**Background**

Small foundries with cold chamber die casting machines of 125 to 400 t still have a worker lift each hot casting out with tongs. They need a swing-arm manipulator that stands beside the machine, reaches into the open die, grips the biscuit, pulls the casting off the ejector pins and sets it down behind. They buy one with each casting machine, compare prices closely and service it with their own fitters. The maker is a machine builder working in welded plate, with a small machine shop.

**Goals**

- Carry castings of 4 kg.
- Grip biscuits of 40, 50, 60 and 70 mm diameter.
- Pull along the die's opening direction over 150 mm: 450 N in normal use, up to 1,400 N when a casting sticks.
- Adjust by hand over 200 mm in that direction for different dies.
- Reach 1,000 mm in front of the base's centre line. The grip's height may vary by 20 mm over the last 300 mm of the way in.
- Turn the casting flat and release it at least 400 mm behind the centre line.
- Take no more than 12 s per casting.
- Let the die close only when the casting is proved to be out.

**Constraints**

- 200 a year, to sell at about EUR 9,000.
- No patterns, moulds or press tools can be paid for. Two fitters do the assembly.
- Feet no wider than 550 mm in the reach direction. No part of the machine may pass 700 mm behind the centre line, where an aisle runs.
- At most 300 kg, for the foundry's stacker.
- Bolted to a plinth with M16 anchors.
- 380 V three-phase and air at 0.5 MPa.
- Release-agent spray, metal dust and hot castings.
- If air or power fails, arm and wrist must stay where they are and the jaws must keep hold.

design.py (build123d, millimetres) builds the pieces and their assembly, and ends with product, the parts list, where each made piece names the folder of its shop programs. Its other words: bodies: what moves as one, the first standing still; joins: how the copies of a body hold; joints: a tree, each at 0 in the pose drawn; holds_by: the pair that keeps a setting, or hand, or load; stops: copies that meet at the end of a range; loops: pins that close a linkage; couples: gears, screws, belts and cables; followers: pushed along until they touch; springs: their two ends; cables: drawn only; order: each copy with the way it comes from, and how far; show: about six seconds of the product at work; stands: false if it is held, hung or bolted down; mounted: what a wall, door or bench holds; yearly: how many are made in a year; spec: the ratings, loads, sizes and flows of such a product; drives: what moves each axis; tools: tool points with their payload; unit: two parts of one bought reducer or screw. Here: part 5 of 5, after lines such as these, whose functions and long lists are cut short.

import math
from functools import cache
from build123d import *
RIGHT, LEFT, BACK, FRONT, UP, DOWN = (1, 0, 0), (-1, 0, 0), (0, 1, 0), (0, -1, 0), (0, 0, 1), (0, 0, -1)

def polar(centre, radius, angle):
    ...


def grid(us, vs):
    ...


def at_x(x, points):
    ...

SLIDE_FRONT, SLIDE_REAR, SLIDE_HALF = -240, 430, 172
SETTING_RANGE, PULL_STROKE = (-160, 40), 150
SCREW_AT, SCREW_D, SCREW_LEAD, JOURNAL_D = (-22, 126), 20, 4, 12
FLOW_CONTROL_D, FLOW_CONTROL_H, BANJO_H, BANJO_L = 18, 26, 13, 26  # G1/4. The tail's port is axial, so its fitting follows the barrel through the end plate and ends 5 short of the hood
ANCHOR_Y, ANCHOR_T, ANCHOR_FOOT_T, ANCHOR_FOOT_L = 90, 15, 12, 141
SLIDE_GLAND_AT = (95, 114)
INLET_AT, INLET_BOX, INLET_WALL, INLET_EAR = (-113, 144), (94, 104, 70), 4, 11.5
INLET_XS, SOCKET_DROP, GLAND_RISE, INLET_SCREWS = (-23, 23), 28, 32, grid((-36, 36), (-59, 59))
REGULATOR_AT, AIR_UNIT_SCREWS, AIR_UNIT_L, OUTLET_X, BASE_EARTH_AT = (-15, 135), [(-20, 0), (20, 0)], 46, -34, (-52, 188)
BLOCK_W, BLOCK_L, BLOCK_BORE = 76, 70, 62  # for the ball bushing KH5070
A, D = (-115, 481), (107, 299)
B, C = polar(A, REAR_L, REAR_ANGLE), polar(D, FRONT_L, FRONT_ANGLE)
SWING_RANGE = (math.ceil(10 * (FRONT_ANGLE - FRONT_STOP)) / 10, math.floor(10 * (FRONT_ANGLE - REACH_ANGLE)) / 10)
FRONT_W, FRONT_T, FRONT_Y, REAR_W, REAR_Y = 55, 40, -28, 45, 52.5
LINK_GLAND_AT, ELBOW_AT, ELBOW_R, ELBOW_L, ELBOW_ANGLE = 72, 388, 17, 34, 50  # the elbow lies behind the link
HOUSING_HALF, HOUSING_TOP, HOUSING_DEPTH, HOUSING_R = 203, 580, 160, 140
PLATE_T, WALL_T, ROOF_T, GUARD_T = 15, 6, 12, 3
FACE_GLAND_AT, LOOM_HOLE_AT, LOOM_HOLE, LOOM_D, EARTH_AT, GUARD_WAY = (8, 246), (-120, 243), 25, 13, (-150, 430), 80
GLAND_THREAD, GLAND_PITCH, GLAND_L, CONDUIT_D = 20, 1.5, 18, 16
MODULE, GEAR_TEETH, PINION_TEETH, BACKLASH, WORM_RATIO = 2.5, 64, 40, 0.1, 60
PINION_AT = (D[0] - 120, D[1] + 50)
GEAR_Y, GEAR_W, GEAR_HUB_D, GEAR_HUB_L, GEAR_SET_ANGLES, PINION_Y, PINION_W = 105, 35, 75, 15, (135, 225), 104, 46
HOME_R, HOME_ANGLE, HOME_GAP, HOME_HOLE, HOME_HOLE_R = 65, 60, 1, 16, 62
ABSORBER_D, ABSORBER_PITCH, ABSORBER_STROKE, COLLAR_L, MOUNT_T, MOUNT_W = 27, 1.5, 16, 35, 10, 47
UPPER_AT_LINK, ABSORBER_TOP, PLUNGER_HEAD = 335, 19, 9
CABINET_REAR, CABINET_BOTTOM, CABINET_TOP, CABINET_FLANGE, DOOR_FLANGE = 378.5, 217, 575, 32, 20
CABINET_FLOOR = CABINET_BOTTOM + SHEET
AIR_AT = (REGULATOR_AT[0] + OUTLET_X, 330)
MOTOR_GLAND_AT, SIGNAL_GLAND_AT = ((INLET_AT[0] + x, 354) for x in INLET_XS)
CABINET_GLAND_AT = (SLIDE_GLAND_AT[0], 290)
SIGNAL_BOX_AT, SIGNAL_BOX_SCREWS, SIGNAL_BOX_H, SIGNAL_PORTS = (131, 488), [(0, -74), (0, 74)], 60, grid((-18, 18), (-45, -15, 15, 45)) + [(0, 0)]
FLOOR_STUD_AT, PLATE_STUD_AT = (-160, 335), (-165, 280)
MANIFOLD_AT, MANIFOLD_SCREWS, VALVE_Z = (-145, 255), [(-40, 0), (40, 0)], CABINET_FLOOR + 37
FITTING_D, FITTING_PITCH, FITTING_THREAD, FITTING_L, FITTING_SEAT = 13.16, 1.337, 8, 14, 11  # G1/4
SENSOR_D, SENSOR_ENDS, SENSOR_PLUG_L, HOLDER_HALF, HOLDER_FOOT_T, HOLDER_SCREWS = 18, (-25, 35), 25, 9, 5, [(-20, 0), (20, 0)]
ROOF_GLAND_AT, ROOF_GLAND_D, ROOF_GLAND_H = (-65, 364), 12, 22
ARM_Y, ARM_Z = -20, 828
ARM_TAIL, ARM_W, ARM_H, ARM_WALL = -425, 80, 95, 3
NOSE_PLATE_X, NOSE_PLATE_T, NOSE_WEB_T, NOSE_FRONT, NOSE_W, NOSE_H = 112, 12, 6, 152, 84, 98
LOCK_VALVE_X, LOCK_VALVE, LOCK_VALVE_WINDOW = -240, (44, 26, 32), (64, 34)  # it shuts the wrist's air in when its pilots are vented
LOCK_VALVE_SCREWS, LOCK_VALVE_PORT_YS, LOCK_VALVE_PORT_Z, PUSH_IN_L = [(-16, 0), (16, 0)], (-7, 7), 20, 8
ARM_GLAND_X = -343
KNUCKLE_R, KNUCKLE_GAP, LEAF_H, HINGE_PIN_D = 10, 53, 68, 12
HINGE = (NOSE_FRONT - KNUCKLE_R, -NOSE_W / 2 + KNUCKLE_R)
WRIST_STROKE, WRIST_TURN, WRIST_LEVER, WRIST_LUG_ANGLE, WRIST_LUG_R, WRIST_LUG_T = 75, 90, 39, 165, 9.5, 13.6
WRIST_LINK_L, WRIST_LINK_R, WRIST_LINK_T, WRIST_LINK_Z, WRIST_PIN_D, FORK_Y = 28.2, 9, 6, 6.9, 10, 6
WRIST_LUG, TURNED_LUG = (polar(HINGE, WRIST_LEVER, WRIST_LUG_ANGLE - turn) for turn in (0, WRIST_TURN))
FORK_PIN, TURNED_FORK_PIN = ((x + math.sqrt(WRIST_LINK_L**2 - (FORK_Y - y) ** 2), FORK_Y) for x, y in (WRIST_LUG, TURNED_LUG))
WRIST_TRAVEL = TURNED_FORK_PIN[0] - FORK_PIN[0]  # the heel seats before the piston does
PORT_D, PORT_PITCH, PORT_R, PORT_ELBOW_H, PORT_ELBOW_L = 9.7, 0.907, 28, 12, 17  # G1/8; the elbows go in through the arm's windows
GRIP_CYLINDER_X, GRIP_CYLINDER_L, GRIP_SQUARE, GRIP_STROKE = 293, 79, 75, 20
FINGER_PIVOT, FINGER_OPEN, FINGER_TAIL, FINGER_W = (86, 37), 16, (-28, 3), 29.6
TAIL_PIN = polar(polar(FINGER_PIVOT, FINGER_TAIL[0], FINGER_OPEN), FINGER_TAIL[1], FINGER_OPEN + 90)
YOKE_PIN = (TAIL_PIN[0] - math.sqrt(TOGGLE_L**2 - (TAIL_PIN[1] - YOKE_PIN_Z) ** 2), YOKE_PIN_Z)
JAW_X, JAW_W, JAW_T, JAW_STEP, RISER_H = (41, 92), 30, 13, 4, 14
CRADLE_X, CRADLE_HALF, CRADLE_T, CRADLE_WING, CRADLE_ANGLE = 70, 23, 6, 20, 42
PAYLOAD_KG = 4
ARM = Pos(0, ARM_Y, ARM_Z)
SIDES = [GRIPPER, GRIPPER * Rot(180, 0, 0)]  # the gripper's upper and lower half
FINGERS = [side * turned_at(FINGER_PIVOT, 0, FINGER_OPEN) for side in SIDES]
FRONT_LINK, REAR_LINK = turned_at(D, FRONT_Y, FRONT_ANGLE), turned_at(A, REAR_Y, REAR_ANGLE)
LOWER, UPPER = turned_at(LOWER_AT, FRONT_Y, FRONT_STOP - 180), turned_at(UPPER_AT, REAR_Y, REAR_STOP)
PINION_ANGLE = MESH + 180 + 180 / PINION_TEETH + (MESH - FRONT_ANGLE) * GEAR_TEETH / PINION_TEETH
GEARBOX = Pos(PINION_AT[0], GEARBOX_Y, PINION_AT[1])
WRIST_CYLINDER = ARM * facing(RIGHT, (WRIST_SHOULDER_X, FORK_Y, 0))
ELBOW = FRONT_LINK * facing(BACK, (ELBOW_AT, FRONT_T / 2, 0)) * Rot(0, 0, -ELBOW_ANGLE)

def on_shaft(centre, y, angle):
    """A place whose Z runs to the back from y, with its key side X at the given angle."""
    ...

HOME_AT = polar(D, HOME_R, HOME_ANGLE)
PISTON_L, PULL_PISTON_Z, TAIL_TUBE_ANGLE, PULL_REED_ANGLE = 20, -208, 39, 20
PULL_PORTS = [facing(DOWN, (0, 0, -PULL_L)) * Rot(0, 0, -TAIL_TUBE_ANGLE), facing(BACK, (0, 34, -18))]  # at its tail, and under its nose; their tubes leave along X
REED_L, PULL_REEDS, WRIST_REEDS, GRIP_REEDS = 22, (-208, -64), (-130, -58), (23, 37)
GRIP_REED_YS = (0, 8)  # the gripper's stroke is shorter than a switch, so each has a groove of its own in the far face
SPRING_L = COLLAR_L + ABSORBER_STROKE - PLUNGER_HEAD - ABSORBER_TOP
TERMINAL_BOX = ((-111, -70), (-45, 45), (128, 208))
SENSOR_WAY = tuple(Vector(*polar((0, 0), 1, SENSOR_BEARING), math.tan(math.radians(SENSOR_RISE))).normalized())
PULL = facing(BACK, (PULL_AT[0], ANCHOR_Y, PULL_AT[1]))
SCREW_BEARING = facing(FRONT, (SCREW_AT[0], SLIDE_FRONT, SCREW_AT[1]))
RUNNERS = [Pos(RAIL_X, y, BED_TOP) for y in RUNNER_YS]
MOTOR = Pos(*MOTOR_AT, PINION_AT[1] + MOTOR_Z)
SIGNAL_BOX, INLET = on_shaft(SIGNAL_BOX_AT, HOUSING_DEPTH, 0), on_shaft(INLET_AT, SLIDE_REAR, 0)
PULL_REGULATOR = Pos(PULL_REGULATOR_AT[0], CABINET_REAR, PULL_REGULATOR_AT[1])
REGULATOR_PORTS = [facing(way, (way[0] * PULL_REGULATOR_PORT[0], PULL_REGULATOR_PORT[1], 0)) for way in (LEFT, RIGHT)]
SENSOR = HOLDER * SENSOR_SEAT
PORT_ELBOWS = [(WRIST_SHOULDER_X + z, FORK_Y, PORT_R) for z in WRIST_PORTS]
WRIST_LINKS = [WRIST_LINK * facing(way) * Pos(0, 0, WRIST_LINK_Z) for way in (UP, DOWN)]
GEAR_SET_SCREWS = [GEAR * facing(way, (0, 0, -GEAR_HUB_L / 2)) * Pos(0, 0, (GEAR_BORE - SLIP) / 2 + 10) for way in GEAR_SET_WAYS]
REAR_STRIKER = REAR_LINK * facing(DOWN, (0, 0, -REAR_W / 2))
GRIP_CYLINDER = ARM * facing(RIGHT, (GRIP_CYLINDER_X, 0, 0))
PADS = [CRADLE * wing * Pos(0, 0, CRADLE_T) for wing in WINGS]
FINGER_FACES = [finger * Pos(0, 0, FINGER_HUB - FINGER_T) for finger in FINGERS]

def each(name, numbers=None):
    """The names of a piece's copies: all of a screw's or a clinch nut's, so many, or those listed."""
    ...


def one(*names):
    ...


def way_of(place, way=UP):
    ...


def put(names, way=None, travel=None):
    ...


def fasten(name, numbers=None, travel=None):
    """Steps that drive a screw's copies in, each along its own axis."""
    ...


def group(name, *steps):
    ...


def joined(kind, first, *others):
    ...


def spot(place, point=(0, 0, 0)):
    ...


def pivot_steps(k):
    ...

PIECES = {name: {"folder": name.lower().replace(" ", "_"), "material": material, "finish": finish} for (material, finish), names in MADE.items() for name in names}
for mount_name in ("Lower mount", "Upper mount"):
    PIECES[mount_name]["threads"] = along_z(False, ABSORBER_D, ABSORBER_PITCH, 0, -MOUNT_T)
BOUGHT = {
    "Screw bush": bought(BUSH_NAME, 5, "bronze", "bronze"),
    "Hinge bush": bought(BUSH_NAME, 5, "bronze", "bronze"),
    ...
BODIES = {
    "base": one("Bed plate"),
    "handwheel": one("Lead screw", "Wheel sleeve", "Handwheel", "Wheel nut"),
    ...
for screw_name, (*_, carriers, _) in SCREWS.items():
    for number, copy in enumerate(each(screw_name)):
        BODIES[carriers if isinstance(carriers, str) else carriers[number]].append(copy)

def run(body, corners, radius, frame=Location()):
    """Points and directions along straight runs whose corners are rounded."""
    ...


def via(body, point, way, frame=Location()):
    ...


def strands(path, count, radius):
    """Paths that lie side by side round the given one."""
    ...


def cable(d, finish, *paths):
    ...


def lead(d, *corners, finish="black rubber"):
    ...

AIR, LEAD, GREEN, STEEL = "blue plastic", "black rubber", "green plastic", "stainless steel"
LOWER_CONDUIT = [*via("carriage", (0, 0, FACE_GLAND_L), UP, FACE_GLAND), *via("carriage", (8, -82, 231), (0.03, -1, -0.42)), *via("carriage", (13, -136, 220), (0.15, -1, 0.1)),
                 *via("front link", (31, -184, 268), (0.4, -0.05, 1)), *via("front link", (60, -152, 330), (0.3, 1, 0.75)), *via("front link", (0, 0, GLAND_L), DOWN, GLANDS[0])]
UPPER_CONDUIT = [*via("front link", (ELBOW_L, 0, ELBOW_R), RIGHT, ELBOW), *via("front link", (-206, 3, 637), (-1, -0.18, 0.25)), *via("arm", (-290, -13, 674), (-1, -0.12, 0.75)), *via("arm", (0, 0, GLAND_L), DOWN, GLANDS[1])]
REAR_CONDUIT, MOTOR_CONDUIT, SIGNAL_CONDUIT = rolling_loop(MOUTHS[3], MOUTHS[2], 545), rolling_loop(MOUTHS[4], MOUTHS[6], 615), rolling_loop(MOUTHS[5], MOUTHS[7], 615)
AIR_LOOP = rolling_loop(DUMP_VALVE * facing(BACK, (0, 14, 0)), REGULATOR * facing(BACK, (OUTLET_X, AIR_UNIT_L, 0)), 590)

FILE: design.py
ARM_LOOM = strands([*run("carriage", [(LOOM_HOLE_AT[0], 168, LOOM_HOLE_AT[1]), (LOOM_HOLE_AT[0], 50, LOOM_HOLE_AT[1]), (FACE_GLAND_AT[0], 50, FACE_GLAND_AT[1]), (FACE_GLAND_AT[0], 0, FACE_GLAND_AT[1])], 30),
                    *LOWER_CONDUIT, *run("front link", [(LINK_GLAND_AT, -24, 0), (LINK_GLAND_AT, 7.5, 0), (200, 7.5, 0), (300, -7.5, 0), (ELBOW_AT, -7.5, 0), (ELBOW_AT, FRONT_T / 2, 0)], 18, FRONT_LINK),
                    *via("front link", (ELBOW_R, 0, ELBOW_R), RIGHT, ELBOW), *UPPER_CONDUIT, *via("arm", (ARM_GLAND_X, 0, -36), UP, ARM)], 6, 4.1)
SLIDE_LOOM = strands([*via("carriage", (CABINET_GLAND_AT[0], 366, CABINET_GLAND_AT[1]), BACK), *REAR_CONDUIT, *via("base", (SLIDE_GLAND_AT[0], 405, SLIDE_GLAND_AT[1]), FRONT)], 3, 3.6)
VALVE_FRONT, VALVE_REAR = MANIFOLD_AT[1] - 45, MANIFOLD_AT[1] + 45
PULL_IN, PULL_OUT = (spot(PULL_REGULATOR * port, (0, 0, FITTING_L)) for port in REGULATOR_PORTS)
TAIL_PORT, NOSE_PORT = (PULL * port * Pos(BANJO_L, 0, BANJO_H) for port in PULL_PORTS)
LOCK_IN, LOCK_OUT = (LOCK_VALVE_X + way * (LOCK_VALVE[0] / 2 + PUSH_IN_L) for way in (-1, 1))
LOCK_Z, ELBOW_Z = ARM_WALL - ARM_H / 2 + LOCK_VALVE_PORT_Z, PORT_R + PORT_ELBOW_H
TERMINAL_Z = MOTOR.position.Z + TERMINAL_BOX[2][0]


def from_valve(x):
    return via("carriage", (MANIFOLD_AT[0] + x, VALVE_FRONT, VALVE_Z), FRONT)


def from_box(port, y):
    """The first two corners of a lead from a gland of the signal box."""
    x, mouth, z = spot(SIGNAL_BOX, (*SIGNAL_PORTS[port], SIGNAL_BOX_H + 8))
    return [(x, mouth, z), (x, y, z)]


def to_loom(port, y, z):
    return run("carriage", [*from_box(port, y), (113, y, z), (-70, 212, z), (-112, 195, 243), (-118, 175, 243)], 15)[:-1]


def from_inlet(k, conduit):
    """From a socket's back, round in the inlet box and along the loop to the gland plate."""
    x, turn = INLET_XS[k], 16
    inside_box = run("base", [(x, SOCKET_DROP, INLET_BOX[2] - 16), (x, SOCKET_DROP, turn), (x, -GLAND_RISE, turn), (x, -GLAND_RISE, INLET_BOX[2])], 30, INLET)
    return inside_box + [(body, point, -way) for body, point, way in reversed(conduit)]


def along_arm(strand, rise, *corners):
    """Through the loom, and on from the arm's gland; it bends forward at this height."""
    x, y, z = spot(ARM.inverse(), ARM_LOOM[strand][-1][1])
    return ARM_LOOM[strand] + run("arm", [(x, y, z), (x, y, rise), *corners], 14, ARM)[1:]


def to_gripper(strand, rise, y, side, way_y):
    """Along the arm's near wall and through the leaf. It lies loose, in a bow with 68 mm of slack; the wrist's turn draws 35."""
    bow = [(x, y, side * z) for x, z in ((-60, 36), (-30, -38), (15, -38), (45, 16), (90, 16))]
    return [*along_arm(strand, rise, (-270, y, 36 * side), *bow), *[point for x, z in ((HINGE[0] - KNUCKLE_R - 2, 16), (NOSE_FRONT + 10, 13)) for point in via("wrist", (x, way_y, z * side), RIGHT, ARM)]]


def along_slide(k, end):
    return [*run("base", [(95, 385, 108), (95, 365, 92 + 7 * k), (-30, 365, 92 + 7 * k), (-30, 270, 92 + 7 * k), (97, 270, 92 + 7 * k), (97, 215, 92 + 7 * k)], 30)[2:],
            *via("anchor", (97, end, 92 + 7 * k), FRONT)]


def to_slide(k, *corners):
    """Through the cabinet to the conduit of the slide's tubes."""
    x, y, z = SLIDE_LOOM[k][0][1]
    return run("carriage", [*corners, (x, corners[-1][1], z), (x, y, z)], 20)[:-1] + SLIDE_LOOM[k]


def to_wrist_port(k, y):
    """From the lock valve over the cylinder to an elbow. These tubes lie still."""
    port_y, rise, x = LOCK_VALVE_PORT_YS[1 - k], LOCK_OUT + 16, PORT_ELBOWS[k][0] - PORT_ELBOW_L
    aside = [(x - 70, y, ELBOW_Z), (x - 25, FORK_Y, ELBOW_Z)] * k
    return run("arm", [(LOCK_OUT, port_y, LOCK_Z), (rise, port_y, LOCK_Z), (rise, y, ELBOW_Z), *aside, (x, FORK_Y, ELBOW_Z)], 14, ARM)


def between_reeds(body, place, at, reeds):
    """The four-core lead goes on from a cylinder's first reed switch to its second."""
    return cable(3, LEAD, run(body, [(*at, reeds[0] + REED_L), (*at, reeds[1])], 0, place))


# Supply rails and what hangs on them. Breaker, contactor, converter, 24 V supply, controller, safety relay and touch panel stand in a sealed cabinet
# of their own, outside the guard and the die spray. It is left out, and its two cables and the air hose plug in on the base.
#   380 V three-phase, 2.5 A (4 A peak), from the converter behind a 6.3 A breaker and the contactor: mains socket, rolling loop, motor; 4 x 1.5 mm2, with 2 x 0.75 mm2 for the brake.
#   Protective earth: mains socket to the base, and in the motor cable to the motor's terminal box; from there to housing, cabinet and gland plate, each by a lead and lug of its own.
#   24 V DC, 2.5 A: signal socket, rolling loop, signal box. A lead goes from there to each of these:
#     encoder (controller's encoder port); home switch, casting sensor and two reed switches each on slide, wrist and gripper (inputs); six valve coils (outputs); dump valve (safety relay).
#     The gripper's first switch is on when it is open. The second is slid to where the jaws hold this die's biscuit, and is off again when they shut on nothing.
#     The die is let close only with the arm out, "holding" on, "open" off, and the casting sensor on as the casting passed it. Each of the three must have shown
#     its other state as the empty arm went in, so a cut lead, a dead or stuck switch, stuck jaws or a biscuit without its casting all keep the die open.
#   Stop buttons and guard switch go to the safety relay. The dump valve cuts the air to slide and wrist at once, and their 5/3 valves spring to the exhaust centre.
#     That vents the slide, which lies level, and the pilots of the wrist's lock valve. It shuts both chambers, as it does on a power cut or a burst tube in the conduits,
#     so the wrist stays where it is: the loaded wrist asks 650 N of the rod at most, and the air that is shut in balances it as it did in motion.
#     The converter ramps the swing down in 0.4 s; then the contactor drops and the brake falls. The gripper keeps its air behind the check valve, and holds on.
#   Air, 0.5 MPa: filter regulator, rolling loop, dump valve, manifold; two 6 mm tubes to the slide, two 4 mm tubes each to wrist and gripper.
#     The pull regulator, in the tube to the slide cylinder's tail, is set to what the die needs: 0.18 MPa gives the usual 450 N, and 0.5 MPa the rated 1400 N.
CABLES = [
    cable(CONDUIT_D, STEEL, LOWER_CONDUIT),
    cable(CONDUIT_D, STEEL, UPPER_CONDUIT),  # longest as drawn; towards both stops it bows, and the elbow swivels with it
    *[cable(CONDUIT_D, STEEL, conduit) for conduit in (REAR_CONDUIT, MOTOR_CONDUIT, SIGNAL_CONDUIT)],
    cable(10, AIR, AIR_LOOP),
    *[cable(4, AIR, from_valve(x), to_gripper(strand, rise, y, side, -14), via("wrist", (GRIP_CYLINDER_X - 10, 0, 10 * side), RIGHT, ARM))
      for x, strand, rise, y, side in ((-25, 0, -18, -34, 1), (-17, 2, -12, -29.8, -1))],
    *[cable(4, AIR, from_valve(x), along_arm(strand, rise, (LOCK_IN - 20, y, LOCK_Z), (LOCK_IN, y, LOCK_Z)))
      for x, strand, rise, y in zip((-4, 4), (3, 1), (-6, -18), LOCK_VALVE_PORT_YS)],
    *[cable(4, AIR, to_wrist_port(k, y)) for k, y in enumerate((FORK_Y, -9))],
    cable(4, LEAD, to_loom(2, 268, 236), along_arm(5, 24, (-270, -19, -24), (-160, -19, -24)), via("arm", (*polar((0, 0), 31, 225), WRIST_REEDS[0]), UP, WRIST_CYLINDER)),
    between_reeds("arm", WRIST_CYLINDER, polar((0, 0), 30, 225), WRIST_REEDS),
    cable(4, LEAD, to_loom(1, 280, 246), to_gripper(4, 12, -25.6, 1, -9), run("wrist", [(190, -8, 10), (235, 0, 0), (268, 36.2, 0), (GRIP_CYLINDER_X + GRIP_REEDS[0], 36.2, 0)], 15, ARM)),
    cable(3, LEAD, *[via("wrist", point, UP, GRIP_CYLINDER) for point in at_x(37.6, [(0, 2), *grid(GRIP_REED_YS[1:], GRIP_REEDS)])]),  # two of its cores branch off to the second switch
    lead(6, (MANIFOLD_AT[0] + 17, VALVE_REAR, VALVE_Z), (MANIFOLD_AT[0] + 17, *PULL_IN[1:]), PULL_IN, finish=AIR),
    cable(6, AIR, to_slide(1, PULL_OUT, (PULL_OUT[0] + 15, *PULL_OUT[1:])), along_slide(0, ANCHOR_Y - 30),  # it is clipped along the barrel
          run("anchor", [(97, ANCHOR_Y - 50, 92), (97, ANCHOR_Y - 70, 92), spot(TAIL_PORT, (20, 0, -140)), spot(TAIL_PORT, (20, 0, 0)), spot(TAIL_PORT)], 18)),
    cable(6, AIR, to_slide(0, (MANIFOLD_AT[0] + 25, VALVE_REAR, VALVE_Z), (MANIFOLD_AT[0] + 25, 324, VALVE_Z)), along_slide(1, ANCHOR_Y + 32),
          via("anchor", (97, ANCHOR_Y, 99), FRONT), via("anchor", (0, 0, 0), LEFT, NOSE_PORT)),
    cable(4, LEAD, run("carriage", [*from_box(6, 265), (149, 265, 300), (97, 330, 296), (97, 360, 296)], 15)[:-1], SLIDE_LOOM[2], along_slide(2, ANCHOR_Y + 20),
          run("anchor", [(97, ANCHOR_Y + 5, 106), (97, ANCHOR_Y - 8, 106), *[spot(PULL, (*polar((0, 0), 38, PULL_REED_ANGLE), PULL_REEDS[1] + REED_L + z)) for z in (12, 0)]], 13)[1:]),
    between_reeds("anchor", PULL, polar((0, 0), 36, PULL_REED_ANGLE), PULL_REEDS),
    *[lead(8, (AIR_AT[0] + x, 352, AIR_AT[1] - 20), (AIR_AT[0] + x, 352, 235), (AIR_AT[0] + x, y, 235), (MANIFOLD_AT[0] + 34, y, 235), finish=AIR) for x, y in ((-9, 268), (7, 242))],

    cable(10, LEAD, from_inlet(0, MOTOR_CONDUIT), run("carriage", [(MOTOR_GLAND_AT[0], 366, MOTOR_GLAND_AT[1]), (MOTOR_GLAND_AT[0], 325, MOTOR_GLAND_AT[1]), (-181, 278, 430), (-181, 278, TERMINAL_Z)], 36)),
    cable(10, LEAD, from_inlet(1, SIGNAL_CONDUIT), run("carriage", [(SIGNAL_GLAND_AT[0], 366, SIGNAL_GLAND_AT[1]), (SIGNAL_GLAND_AT[0], 322, SIGNAL_GLAND_AT[1]), (113, 322, 440), *from_box(0, 322)[::-1]], 36)),
    lead(3, (-181, 215, TERMINAL_Z), (-181, 215, 505), (EARTH_AT[0], HOUSING_DEPTH + 2.5, 480), (EARTH_AT[0], HOUSING_DEPTH + 2.5, EARTH_AT[1] + 19), finish=GREEN),
    lead(3, (-190, 235, TERMINAL_Z), (-190, 235, 400), (-190, FLOOR_STUD_AT[1], 330), (-190, FLOOR_STUD_AT[1], CABINET_FLOOR + 2.5), (FLOOR_STUD_AT[0] - 19, FLOOR_STUD_AT[1], CABINET_FLOOR + 2.5), finish=GREEN),
    lead(3, (-190, 255, TERMINAL_Z), (-190, 255, 410), (PLATE_STUD_AT[0], CABINET_REAR - 2.5, 345), (PLATE_STUD_AT[0], CABINET_REAR - 2.5, PLATE_STUD_AT[1] + 19), finish=GREEN),
    cable(3, GREEN, run("base", [(INLET_AT[0] + INLET_BOX[0] / 2, 456, 153), (BASE_EARTH_AT[0], 456, 153), (BASE_EARTH_AT[0], SLIDE_REAR + 2.5, 153), (BASE_EARTH_AT[0], SLIDE_REAR + 2.5, BASE_EARTH_AT[1] - 19)], 11)),
    lead(5, *from_box(3, 255), (113, 255, 400), (D[0], 200, 368), (D[0], 200, D[1] + 29)),
    lead(4, *from_box(7, 250), (HOME_AT[0], 250, HOME_AT[1]), (HOME_AT[0], GEAR_Y + GEAR_W + HOME_GAP + 52, HOME_AT[1])),
    lead(4, *from_box(8, ROOF_GLAND_AT[1]), (SIGNAL_BOX_AT[0], ROOF_GLAND_AT[1], 540), (*ROOF_GLAND_AT, 540), (*ROOF_GLAND_AT, 700),
         *[spot(SENSOR, (0, 0, SENSOR_ENDS[0] - SENSOR_PLUG_L - z)) for z in (40, 0)]),
    lead(6, *from_box(5, 285), (149, 300, 370), (60, 314, 305), (-100, 312, 305), (-124, 292, 298), (-124, 292, CABINET_FLOOR + 50)),
    lead(5, *from_box(4, 350), (149, 350, 415), (AIR_AT[0] + 12, 350, 415), (AIR_AT[0] + 12, 350, AIR_AT[1] + 50)),
]

product = {
    "name": "Linkage extractor, swing-arm pick and place robot for a die casting machine",
    "yearly": 200,
    "pieces": {**PIECES, **BOUGHT},
    "bodies": BODIES,
    "joins": [
        # MAG fillet welds; sheet is stitched with TIG, and the cover tabs are spot welded
        *[j for skid in each("Skid", 2) for j in joined("weld", skid, *one("Bed plate", "Front foot", "Rear foot", "Cross bar"))],
        *joined("weld", "Top cover-1", *each("Cover tab", 2)),
        *[j for side in each("Hood side", 2) for j in joined("weld", side, *one("Cylinder hood", "Hood floor"))],
        *joined("weld", "Anchor-1", "Anchor foot-1"),
        *[j for plate in one("Face plate", "Back plate") for j in joined("weld", plate, *each("Housing rail", 2), *one("Right wall", "Left wall", "Top plate"))],
        *joined("weld", "Face plate-1", "Bearing ring-1"),
        *joined("weld", "Gear guard-1", *one("Top plate", "Left wall")),
        *joined("weld", "Corner guard-1", *one("Back plate", "Left wall")),
        *joined("weld", "Front tube-1", "Clamp boss-1", "Pivot boss-3", "Striker seat-1"),  # the rear wall meets the clamp boss in a full-penetration bevel weld
        *joined("weld", "Rear tube-1", *each("Pivot boss", 2)),
        *joined("weld", "Absorber angle-1", "Absorber gusset-1"),
        *[j for side in each("Cabinet side", 2) for j in joined("weld", side, *one("Cabinet floor", "Cabinet roof"))],
        *joined("weld", "Motor hood-1", "Motor hood back-1"),
        *[j for cheek in one("Front cheek", "Rear cheek") for j in joined("weld", cheek, *one("Arm tube", "Cheek web", "Tail tube"))],
        *joined("weld", "Arm tube-1", "Nose plate-1"),
        *joined("weld", "Arm cover-1", "Tail cap-1"),
        *joined("weld", "Forearm tube-1", *one("Root flange", "Cylinder flange")),
        *joined("glue", "Arm cover-1", "Nameplate-1"),
        *[[f"Bush block-{k}", f"Ball bushing-{k}", "press"] for k in range(1, 5)],
        *joined("press", "Screw bearing-1", *each("Screw bush", 2)),
        *joined("press", "Wrist leaf-1", *each("Hinge bush", 2), "Lever bush-1", *each("Forearm dowel", 2)),
        *[[f"Wrist link-{k}", f"Link bush-{k}", "press"] for k in (1, 2)],
        *joined("press", "Link pin-1", *each("Wrist link", 2)), ["Wrist fork-1", "Fork pin-1", "press"],
        *joined("press", "Gripper base-1", *each("Cheek dowel", 2)),
        *joined("press", "Carriage plate-1", *each("Housing dowel", 2)),
        *joined("press", "Face plate-1", "Shaft seal-1"),
        *joined("press", "Bearing ring-1", "Front bearing outer ring-1"),
        *joined("press", "Main shaft-1", "Rear bearing inner ring-1"),
        *joined("press", "Pinion shaft-1", "Pinion-1", "Pinion bearing inner ring-1"),
        *joined("press", "Gearbox adaptor-1", "Pinion bearing outer ring-1"),
        *[[f"Pivot boss-{(k + 1) // 2}", f"Pivot bearing outer ring-{k}", "press"] for k in range(1, 7)],
        *joined("press", "Nose block-1", "Hinge pin-1"),
        *joined("press", "Far cheek-1", *each("Pivot dowel", 2)),  # m6 in H7, a light drive fit in both cheeks, shut in by the blind holes
        *joined("press", "Yoke-1", *each("Toggle pin", (1, 3))),
        ["Finger-1", "Toggle pin-2", "press"], ["Finger-2", "Toggle pin-4", "press"],
        *joined("press", "Cabinet side-1", *each("Door nut", 4)), *joined("press", "Cabinet side-2", *each("Door nut", range(5, 9))),
        *joined("press", "Cabinet floor-1", *each("Floor nut"), "Earth stud-1"), *joined("press", "Cabinet roof-1", *each("Roof nut")), *joined("press", "Gland plate-1", "Earth stud-2"),
        *joined("press", "Motor hood back-1", *each("Hood nut")),
        ["Gear guard-1", "Grommet-1", "snap"], ["Back plate-1", "Long grommet-1", "snap"], ["Clamp boss-1", "Main shaft-1", "clamp"],
        ["Encoder hub-1", "Main shaft-1", "clamp"],  # its clamp ring is drawn as a bore with a flat
    ],
    "joints": [
        {"name": "handwheel", "type": "hinge", "on": "base", "moves": "handwheel", "at": spot(SCREW_BEARING), "axis": BACK},
        {"name": "die setting", "type": "slide", "on": "base", "moves": "anchor", "at": spot(RUNNERS[0]), "axis": BACK, "range": SETTING_RANGE, "holds_by": one("Lead screw", "Lead nut")},
        {"name": "pull-off", "type": "slide", "on": "anchor", "moves": "carriage", "at": spot(PULL), "axis": BACK, "range": [0, PULL_STROKE]},
        {"name": "swing", "type": "hinge", "on": "carriage", "moves": "front link", "at": [D[0], PLATE_T, D[1]], "axis": BACK, "range": SWING_RANGE},
        {"name": "pinion", "type": "hinge", "on": "carriage", "moves": "pinion", "at": spot(GEARBOX), "axis": BACK},
        {"name": "rotor", "type": "hinge", "on": "carriage", "moves": "rotor", "at": spot(MOTOR), "axis": UP},
        {"name": "rear pivot", "type": "hinge", "on": "carriage", "moves": "rear link", "at": spot(REAR_LINK), "axis": BACK},
        {"name": "arm pivot", "type": "hinge", "on": "front link", "moves": "arm", "at": [C[0], ARM_Y, C[1]], "axis": BACK},
        {"name": "wrist", "type": "hinge", "on": "arm", "moves": "wrist", "at": spot(ARM, (*HINGE, 0)), "axis": DOWN, "range": [0, WRIST_TURN]},
        {"name": "wrist rod", "type": "slide", "on": "arm", "moves": "wrist rod", "at": spot(WRIST_CYLINDER), "axis": RIGHT, "range": [0, math.ceil(100 * WRIST_TRAVEL) / 100]},
        {"name": "wrist link", "type": "hinge", "on": "wrist rod", "moves": "wrist link", "at": spot(ARM, (*FORK_PIN, 0)), "axis": UP},
        {"name": "grip", "type": "slide", "on": "wrist", "moves": "yoke", "at": spot(GRIP_CYLINDER), "axis": RIGHT, "range": [0, GRIP_STROKE]},
        *[{"name": f"{name} {part}", "type": "hinge", "on": on, "moves": f"{name} {part}", "at": spot(side, (at[0], 0, at[1])), "axis": way_of(side, BACK)}
          for name, side in zip(("upper", "lower"), SIDES) for part, on, at in (("finger", "wrist", FINGER_PIVOT), ("toggle", "yoke", YOKE_PIN))],
        *[{"name": f"{name} plunger", "type": "slide", "on": "carriage", "moves": f"{name} plunger", "at": spot(place), "axis": way_of(place), "range": [-ABSORBER_STROKE, 0]}
          for name, place in (("lower", LOWER), ("upper", UPPER))],
    ],
    "loops": [
        {"between": ["arm", "rear link"], "at": [B[0], REAR_Y, B[1]], "axis": BACK},
        {"between": ["wrist link", "wrist"], "at": spot(ARM, (*WRIST_LUG, 0)), "axis": UP},
        *[{"between": [f"{name} toggle", f"{name} finger"], "at": spot(side, (TAIL_PIN[0], 0, TAIL_PIN[1])), "axis": BACK} for name, side in zip(("upper", "lower"), SIDES)],
    ],
    "couples": [
        {"follows": "handwheel", "drive": "die setting", "ratio": -360 / SCREW_LEAD, "between": one("Lead screw", "Lead nut"), "unit": True},
        {"follows": "pinion", "drive": "swing", "ratio": -GEAR_TEETH / PINION_TEETH, "between": one("Pinion", "Gear")},
        {"follows": "rotor", "drive": "pinion", "ratio": WORM_RATIO, "between": one("Motor rotor", "Gearbox output"), "unit": True},  # the worm is drawn as part of the rotor
    ],
    "followers": [
        {"joint": "lower plunger", "between": ["Absorber plunger-1", "Striker-1"], "toward": 1},  # the stop collars end the swing at both ends of its range
        {"joint": "upper plunger", "between": ["Absorber plunger-2", "Rear striker-1"], "toward": 1},
    ],
    "springs": [{"copy": f"Absorber spring-{k}", "from": ["carriage", spot(place, (0, 0, ABSORBER_TOP))], "to": [f"{name} plunger", spot(place, (0, 0, ABSORBER_TOP + SPRING_L))]}
                for k, name, place in ((1, "lower", LOWER), (2, "upper", UPPER))],
    "stops": [{"joint": "die setting", "at": end, "between": [f"Rail block-{k}", f"Stop screw-{k}"]} for k, end in enumerate(SETTING_RANGE, 1)]
    + [{"joint": "wrist", "at": 0, "between": one("Heel screw", "Nose block")}],
    "drives": [
        {"joint": "swing", "by": one("Motor stator", "Motor rotor"), "rated": 310, "peak": 460, "speed": 87, "brake": True},
        {"joint": "pull-off", "by": one("Pull cylinder", "Pull rod"), "rated": 1400, "peak": 1550, "speed": 250},
        {"joint": "wrist", "by": one("Wrist cylinder", "Wrist rod"), "rated": 30, "peak": 38, "speed": 120},  # the least over its turn; the links give seven times that when straight
        {"joint": "grip", "by": one("Grip cylinder", "Grip rod"), "rated": 1400, "peak": 1550, "speed": 50},
    ],
    "tools": [{"on": "Jaw-1", "at": spot(FINGER_FACES[0], (CRADLE_X, 0, -JAW_T)), "payload_kg": PAYLOAD_KG}],
    "cables": CABLES,
    "order": [  # each weldment is bored and coated before anything else is fitted to it
        # Slide, built on trestles
        group("base", put("Bed plate-1"), put(each("Skid", 2), DOWN, 70), put("Cross bar-1", DOWN, 70), put(one("Front foot", "Rear foot"), DOWN, 20)),
        put("@base"),
        put("Rear end plate-1", UP, 10), *fasten("End plate screw", range(7, 13)), put("Gland-3", BACK, 12),
        put("Profile rail-1", UP, 10), *fasten("Rail screw"), put("Rail block-2", BACK, 125), put("Rail block-1", FRONT, 260), *fasten("Stop screw"),
        group("anchor", put("Anchor-1"), put("Anchor foot-1", BACK, 10), put(one("Lead screw", "Lead nut"), FRONT, 80), *fasten("Lead nut screw"),
              put(one("Pull cylinder", "Pull rod"), FRONT, 130), put("Cylinder nut, thread lock-1", BACK, 115), put("Rod lug-1", BACK, 35), put("Rod nut, thread lock-1", BACK, 15)),
        put("@anchor", UP, 10), *fasten("Anchor screw"),
        *[group(f"block {k}", put(f"Bush block-{k}"), put(f"Ball bushing-{k}", FRONT, BLOCK_L + 2)) for k in range(1, 5)],
        *[step for k in (1, 2) for step in (group(f"bar {k}", put(f"Guide bar-{k}"), put(f"@block {2 * k - 1}", FRONT, 265), put(f"@block {2 * k}", BACK, 305)),
                                           {"put": [f"@bar {k}"], "path": [[0, -22, 0], [0, 0, 130]]})],
        put("Front end plate-1", FRONT, 160), *fasten("End plate screw", 6), put("Bar set screw, thread lock-1", LEFT, 8), put("Bar set screw, thread lock-2", RIGHT, 8),
        group("carriage", put("Carriage plate-1"), put(each("Housing dowel", 2), UP, 16)), put("@carriage", UP, 30), *fasten("Block screw"),  # the bars have lined up the blocks
        group("screw bearing", put("Screw bearing-1"), put("Screw bush-1", FRONT, 14), put("Screw bush-2", BACK, 14)),
        put("@screw bearing", FRONT, 160), *fasten("Screw bearing screw"), put("Wheel sleeve-1", FRONT, 112), put("Handwheel-1", FRONT, 28), put("Wheel nut-1", FRONT, 12),
        group("cylinder hood", put("Cylinder hood-1"), put("Hood side-1", LEFT, 5), put("Hood side-2", RIGHT, 5), put("Hood floor-1", DOWN, 5)),
        put("@cylinder hood", UP, 110), *fasten("Cylinder hood screw"),
        group("inlet box", put("Inlet box-1"), put(one("Mains socket", "Signal socket"), BACK, 20), *fasten("Socket screw"), put(each("Gland", (7, 8)), BACK, 12)),
        put("Earth lug-4", BACK, 5), *fasten("Earth screw", [2]), put("@inlet box", BACK, 5), *fasten("Inlet box screw"), put("Filter regulator-1", BACK, 5), *fasten("Regulator screw"),
        # Housing
        group("main shaft", put("Main shaft-1"), put("Gear key-1", way_of(FRONT_LINK, RIGHT), 8), put(one("Rear bearing inner ring", "Rear bearing outer ring"), BACK, 50)),
        group("cartridge", put("Bearing cartridge-1"), put("Shaft shim-1", FRONT, 20)),
        group("housing", put("Face plate-1"), put("Bearing ring-1", BACK, 10), put(each("Housing rail", 2), BACK, 10), put(one("Right wall", "Left wall"), BACK, 10), put("Top plate-1", BACK, 10),
              put("Gear guard-1", BACK, 60), put("Corner guard-1", BACK, 10), put("Back plate-1", BACK, 10), put("Grommet-1", FRONT, 8), put("Long grommet-1", BACK, 20), put("Shaft seal-1", FRONT, 12),
              put(one("Front bearing inner ring", "Front bearing outer ring"), BACK, 150), put("Gear-1", DOWN, 190), put("@main shaft", BACK, 240),
              *[put(f"Gear set screw, thread lock-{k}", way_of(place), 14) for k, place in enumerate(GEAR_SET_SCREWS, 1)], put("@cartridge", BACK, 50), *fasten("Cartridge screw")),
        put("@housing", UP, 30), *fasten("Housing screw"), put("Side cover-1", RIGHT, 60), put("Side cover-2", LEFT, 60), *fasten("Side cover screw"),
        group("top cover", put("Top cover-1"), put(each("Cover tab", 2), DOWN, 5)), put("@top cover", FRONT, 720), *fasten("Tab screw"), *fasten("Top cover screw"),
        put(one("Encoder", "Encoder hub"), BACK, 25), *fasten("Encoder screw, thread lock"), put("Home switch-1", BACK, 20), put("Home switch nut-1", BACK, 36), put("Long gland-1", FRONT, 12),
        # Absorbers and links
        group("absorber angle", put("Absorber angle-1"), put("Absorber gusset-1", way_of(LOWER, RIGHT), 8), put("Lower mount-1", way_of(LOWER), 5), *fasten("Lower mount screw")),
        put("@absorber angle", FRONT, 5), *fasten("Angle screw"), put("Absorber bracket-1", UP, 5), *fasten("Bracket screw"), put("Upper mount-1", way_of(UPPER), 5), *fasten("Upper mount screw"),
        *[step for k, place in enumerate((LOWER, UPPER), 1)
          for step in (put([f"Shock absorber-{k}", f"Absorber plunger-{k}", f"Absorber spring-{k}"], way_of(place), 85), put(f"Stop collar-{k}", way_of(place), 55))],
        group("front link", put("Front tube-1"), put("Clamp boss-1", way_of(FRONT_LINK, LEFT), 20), put("Pivot boss-3", way_of(FRONT_LINK, RIGHT), 20), put("Striker seat-1", way_of(FRONT_LINK), 5),
              put("Striker-1", way_of(FRONT_LINK), 5), *fasten("Striker screw, thread lock"), put("Gland-1", FRONT, 12), put("Elbow gland-1", BACK, 10), *pivot_steps(3)),
        put("Link key-1", way_of(FRONT_LINK, RIGHT), 8), put("@front link", FRONT, 75), *fasten("Clamp screw"),
        group("rear link", put("Rear tube-1"), put("Pivot boss-1", way_of(REAR_LINK, LEFT), 20), put("Pivot boss-2", way_of(REAR_LINK, RIGHT), 20),
              put("Rear striker-1", way_of(REAR_STRIKER), 5), *fasten("Rear striker screw, thread lock"), *pivot_steps(1), *pivot_steps(2)),
        # Arm, wrist and gripper; tubes and leads are pulled in and plugged through the windows before the arm's cover goes on
        group("forearm", put("Forearm tube-1"), put("Root flange-1", LEFT, 5), put("Cylinder flange-1", RIGHT, 5),
              put(one("Grip cylinder", "Grip rod"), RIGHT, 15), put("Gripper base-1", RIGHT, 30), *fasten("Cylinder bolt"), put(each("Cheek dowel", 2), FRONT, 40)),
        *[group(f"wrist link {k}", put(f"Wrist link-{k}"), put(f"Link bush-{k}", way_of(link), 8)) for k, link in enumerate(WRIST_LINKS, 1)],
        group("leaf", put("Wrist leaf-1"), put("Hinge bush-1", UP, 14), put("Hinge bush-2", DOWN, 14), put("Lever bush-1", UP, 15), put(each("Forearm dowel", 2), RIGHT, 8),
              put("@forearm", RIGHT, 8), *fasten("Forearm screw, thread lock"), put("Heel screw-1", RIGHT, 36), put("Heel nut-1", RIGHT, 6),
              put("Link pin-1", UP, 22), put("@wrist link 1", UP, 8), put("@wrist link 2", DOWN, 8)),
        group("wrist cylinder", put(one("Wrist cylinder", "Wrist rod")), put("Wrist cylinder nut, thread lock-1", RIGHT, 55)),
        group("wrist", put("Nose block-1"), put("@wrist cylinder", LEFT, 46), put("Wrist fork-1", RIGHT, 110),  # the rod is turned into it, with thread lock
              put("@leaf", RIGHT, 60), put("Hinge pin-1", UP, 96), put("Fork pin-1", UP, 52)),
        group("cradle", put("Cradle-1"), *[put(f"Jaw pad-{k}", way_of(pad), 3) for k, pad in enumerate(PADS, 1)], *fasten("Pad screw, hot thread lock")),
        group("fingers", put("Yoke-1"), put("Toggle-1", UP, 20), put("Toggle-2", DOWN, 20), put(each("Toggle pin", (1, 3)), FRONT, 30), put(each("Finger", 2), RIGHT, 25), put(each("Toggle pin", (2, 4)), FRONT, 30),
              put("Jaw-1", way_of(FINGERS[0], DOWN), 3), *fasten("Jaw screw, hot thread lock"), put("Riser-1", way_of(FINGERS[1], DOWN), 3), put("@cradle", way_of(FINGERS[1], DOWN), 3), *fasten("Cradle screw, hot thread lock")),
        group("far cheek", put("Far cheek-1"), put(each("Pivot dowel", 2), FRONT, 8)),
        group("arm", put("Arm tube-1"), put("Front cheek-1", DOWN, 5), put(one("Cheek web", "Tail tube"), BACK, 5), put("Rear cheek-1", BACK, 5), put("Nose plate-1", RIGHT, 5),
              put("Gland-2", DOWN, 12), put("Gland nut-1", UP, 10), put("@wrist", RIGHT, 285),
              put(each("Port elbow", 2), UP, 26), put("Wrist lock valve-1", UP, 95), *fasten("Lock valve screw, thread lock", travel=96),
              *[{"put": each("Nose screw", numbers), "path": [[40, 0, 0], [0, 0, z]]} for numbers, z in (((1, 3), -30), ((2, 4), 30))],
              put("@fingers", RIGHT, 20),  # the yoke is screwed on with thread lock while the rod is run out
              put("@far cheek", BACK, 40), put("Cheek tie-1", RIGHT, 30), put("Gripper cheek-1", FRONT, 8), *fasten("Cheek screw, thread lock"), *fasten("Tie screw, thread lock"),
              put("Gripper cover-1", UP, 5), put("Gripper cover-2", DOWN, 5), *fasten("Gripper cover screw, thread lock"),
              put("Tail pin-1", FRONT, 145), put("Tail shim-1", BACK, 65), put("@rear link", BACK, 62), put("End washer-2", BACK, 8), *fasten("End screw, thread lock", [2])),
        put("@arm", UP, 140), put("Arm pin-1", FRONT, 90), *fasten("Arm pin screw, thread lock"), put("Arm sleeve-1", BACK, 14), put("End washer-3", BACK, 5), *fasten("End screw, thread lock", [3]),
        put("Rear pin-1", FRONT, 165), *fasten("Rear pin screw, thread lock"), put("Rear sleeve-1", BACK, 85), put("End washer-1", BACK, 5), *fasten("End screw, thread lock", [1]),
        # Drive and cabinet
        group("pinion shaft", put("Pinion shaft-1"), put(one("Pinion key", "Output key"), way_of(on_shaft(PINION_AT, 0, PINION_ANGLE), RIGHT), 8), put("Pinion-1", FRONT, 48),
              put(one("Pinion bearing inner ring", "Pinion bearing outer ring"), BACK, 155)),
        group("gearmotor", put(one("Gearbox housing", "Gearbox output", "Motor stator", "Motor rotor", "Motor brake")), put("Gearbox adaptor-1", FRONT, 10), *fasten("Gearbox screw"),
              put("@pinion shaft", FRONT, 160), put("End washer-4", BACK, 5), *fasten("End screw, thread lock", [4])),
        put("Earth lug-1", BACK, 5), *fasten("Earth screw", [1]), put("@gearmotor", BACK, 130), *fasten("Adaptor screw"), put("Side panel-1", RIGHT, 5), *fasten("Panel screw"),
        *[group(f"cabinet side {k}", put(f"Cabinet side-{k}"), put(each("Door nut", range(4 * k - 3, 4 * k + 1)), FRONT, 3)) for k in (1, 2)],
        group("cabinet", put("Cabinet floor-1"), put(each("Floor nut"), DOWN, 3), put("@cabinet side 1", UP, 5), put("@cabinet side 2", UP, 5), put("Cabinet roof-1", UP, 5), put(each("Roof nut"), DOWN, 3),
              put("Valve manifold-1", UP, 5), *fasten("Manifold screw", travel=50), put("Rating plate-1", RIGHT, 3), put(each("Rating plate rivet", 2), RIGHT, 5),
              put("Earth stud-1", DOWN, 13), put("Earth lug-2", UP, 12), put("Earth nut-1", UP, 10), put("Roof gland-1", UP, 10), put("Roof gland nut-1", DOWN, 8)),
        put("@cabinet", BACK, 240), *fasten("Cabinet screw, thread lock"), put("Signal box-1", BACK, 230), *fasten("Signal box screw, nylon patch"),
        group("gland plate", put("Gland plate-1"), put("Dump valve-1", FRONT, 16), *fasten("Dump valve screw, nylon patch"), put(each("Gland", (4, 5, 6)), BACK, 12), put(each("Gland nut", (2, 3, 4)), FRONT, 10),
              put("Earth stud-2", BACK, 13), put("Earth lug-3", FRONT, 12), put("Earth nut-2", FRONT, 10), put("Pull regulator-1", FRONT, 42), put("Bonnet nut-1", BACK, 40),
              put("Air fitting-1", LEFT, 10), put("Air fitting-2", RIGHT, 10)),
        put("@gland plate", BACK, 55), *fasten("Door screw, nylon patch", 4), put("Cabinet door-1", BACK, 5), *fasten("Door screw, nylon patch", range(5, 9)),
        group("motor hood", put("Motor hood-1"), put("Motor hood back-1", BACK, 175), put(each("Hood nut"), DOWN, 3)), put("@motor hood", UP, 200), *fasten("Motor hood screw, nylon patch"),
        put("Sensor holder-1", UP, 5), *fasten("Holder screw, nylon patch"), put("Casting sensor-1", SENSOR_WAY, 62), put("Sensor nut-1", SENSOR_WAY, 28),
        group("arm cover", put("Arm cover-1"), put("Tail cap-1", LEFT, 5), put("Nameplate-1", FRONT, 3)), put("@arm cover", UP, 110), *fasten("Arm cover screw, nylon patch"),
    ],
    "show": [
        {"move": {"die setting": -20}, "seconds": 0.8},
        {"move": {"swing": SWING_RANGE[1]}, "seconds": 1.3},
        {"move": {"grip": 9}, "seconds": 0.4},  # on a 50 mm biscuit; the casting lies to the front of the jaws
        {"move": {"pull-off": PULL_STROKE}, "seconds": 0.9},
        {"move": {"swing": SWING_RANGE[0]}, "seconds": 2},
        {"move": {"wrist": WRIST_TURN}, "seconds": 1},  # the casting now hangs flat under the jaws
        {"move": {"grip": 0}, "seconds": 0.4},
        {"move": {"wrist": 0, "swing": 0, "pull-off": 0}, "seconds": 1},
    ],
    "stands": False,
    "mounted": one("Front foot", "Rear foot"),
    "spec": {
        "grams": 260000,
        "volts": 380, "watts": 1100,
        "loads": [{"on": "Cradle-1", "newtons": 1400, "way": FRONT}],  # the slide's full pull on a casting that sticks; the serrated jaws pass it on a 40 mm biscuit, and 540 N on one of 70
    },
}
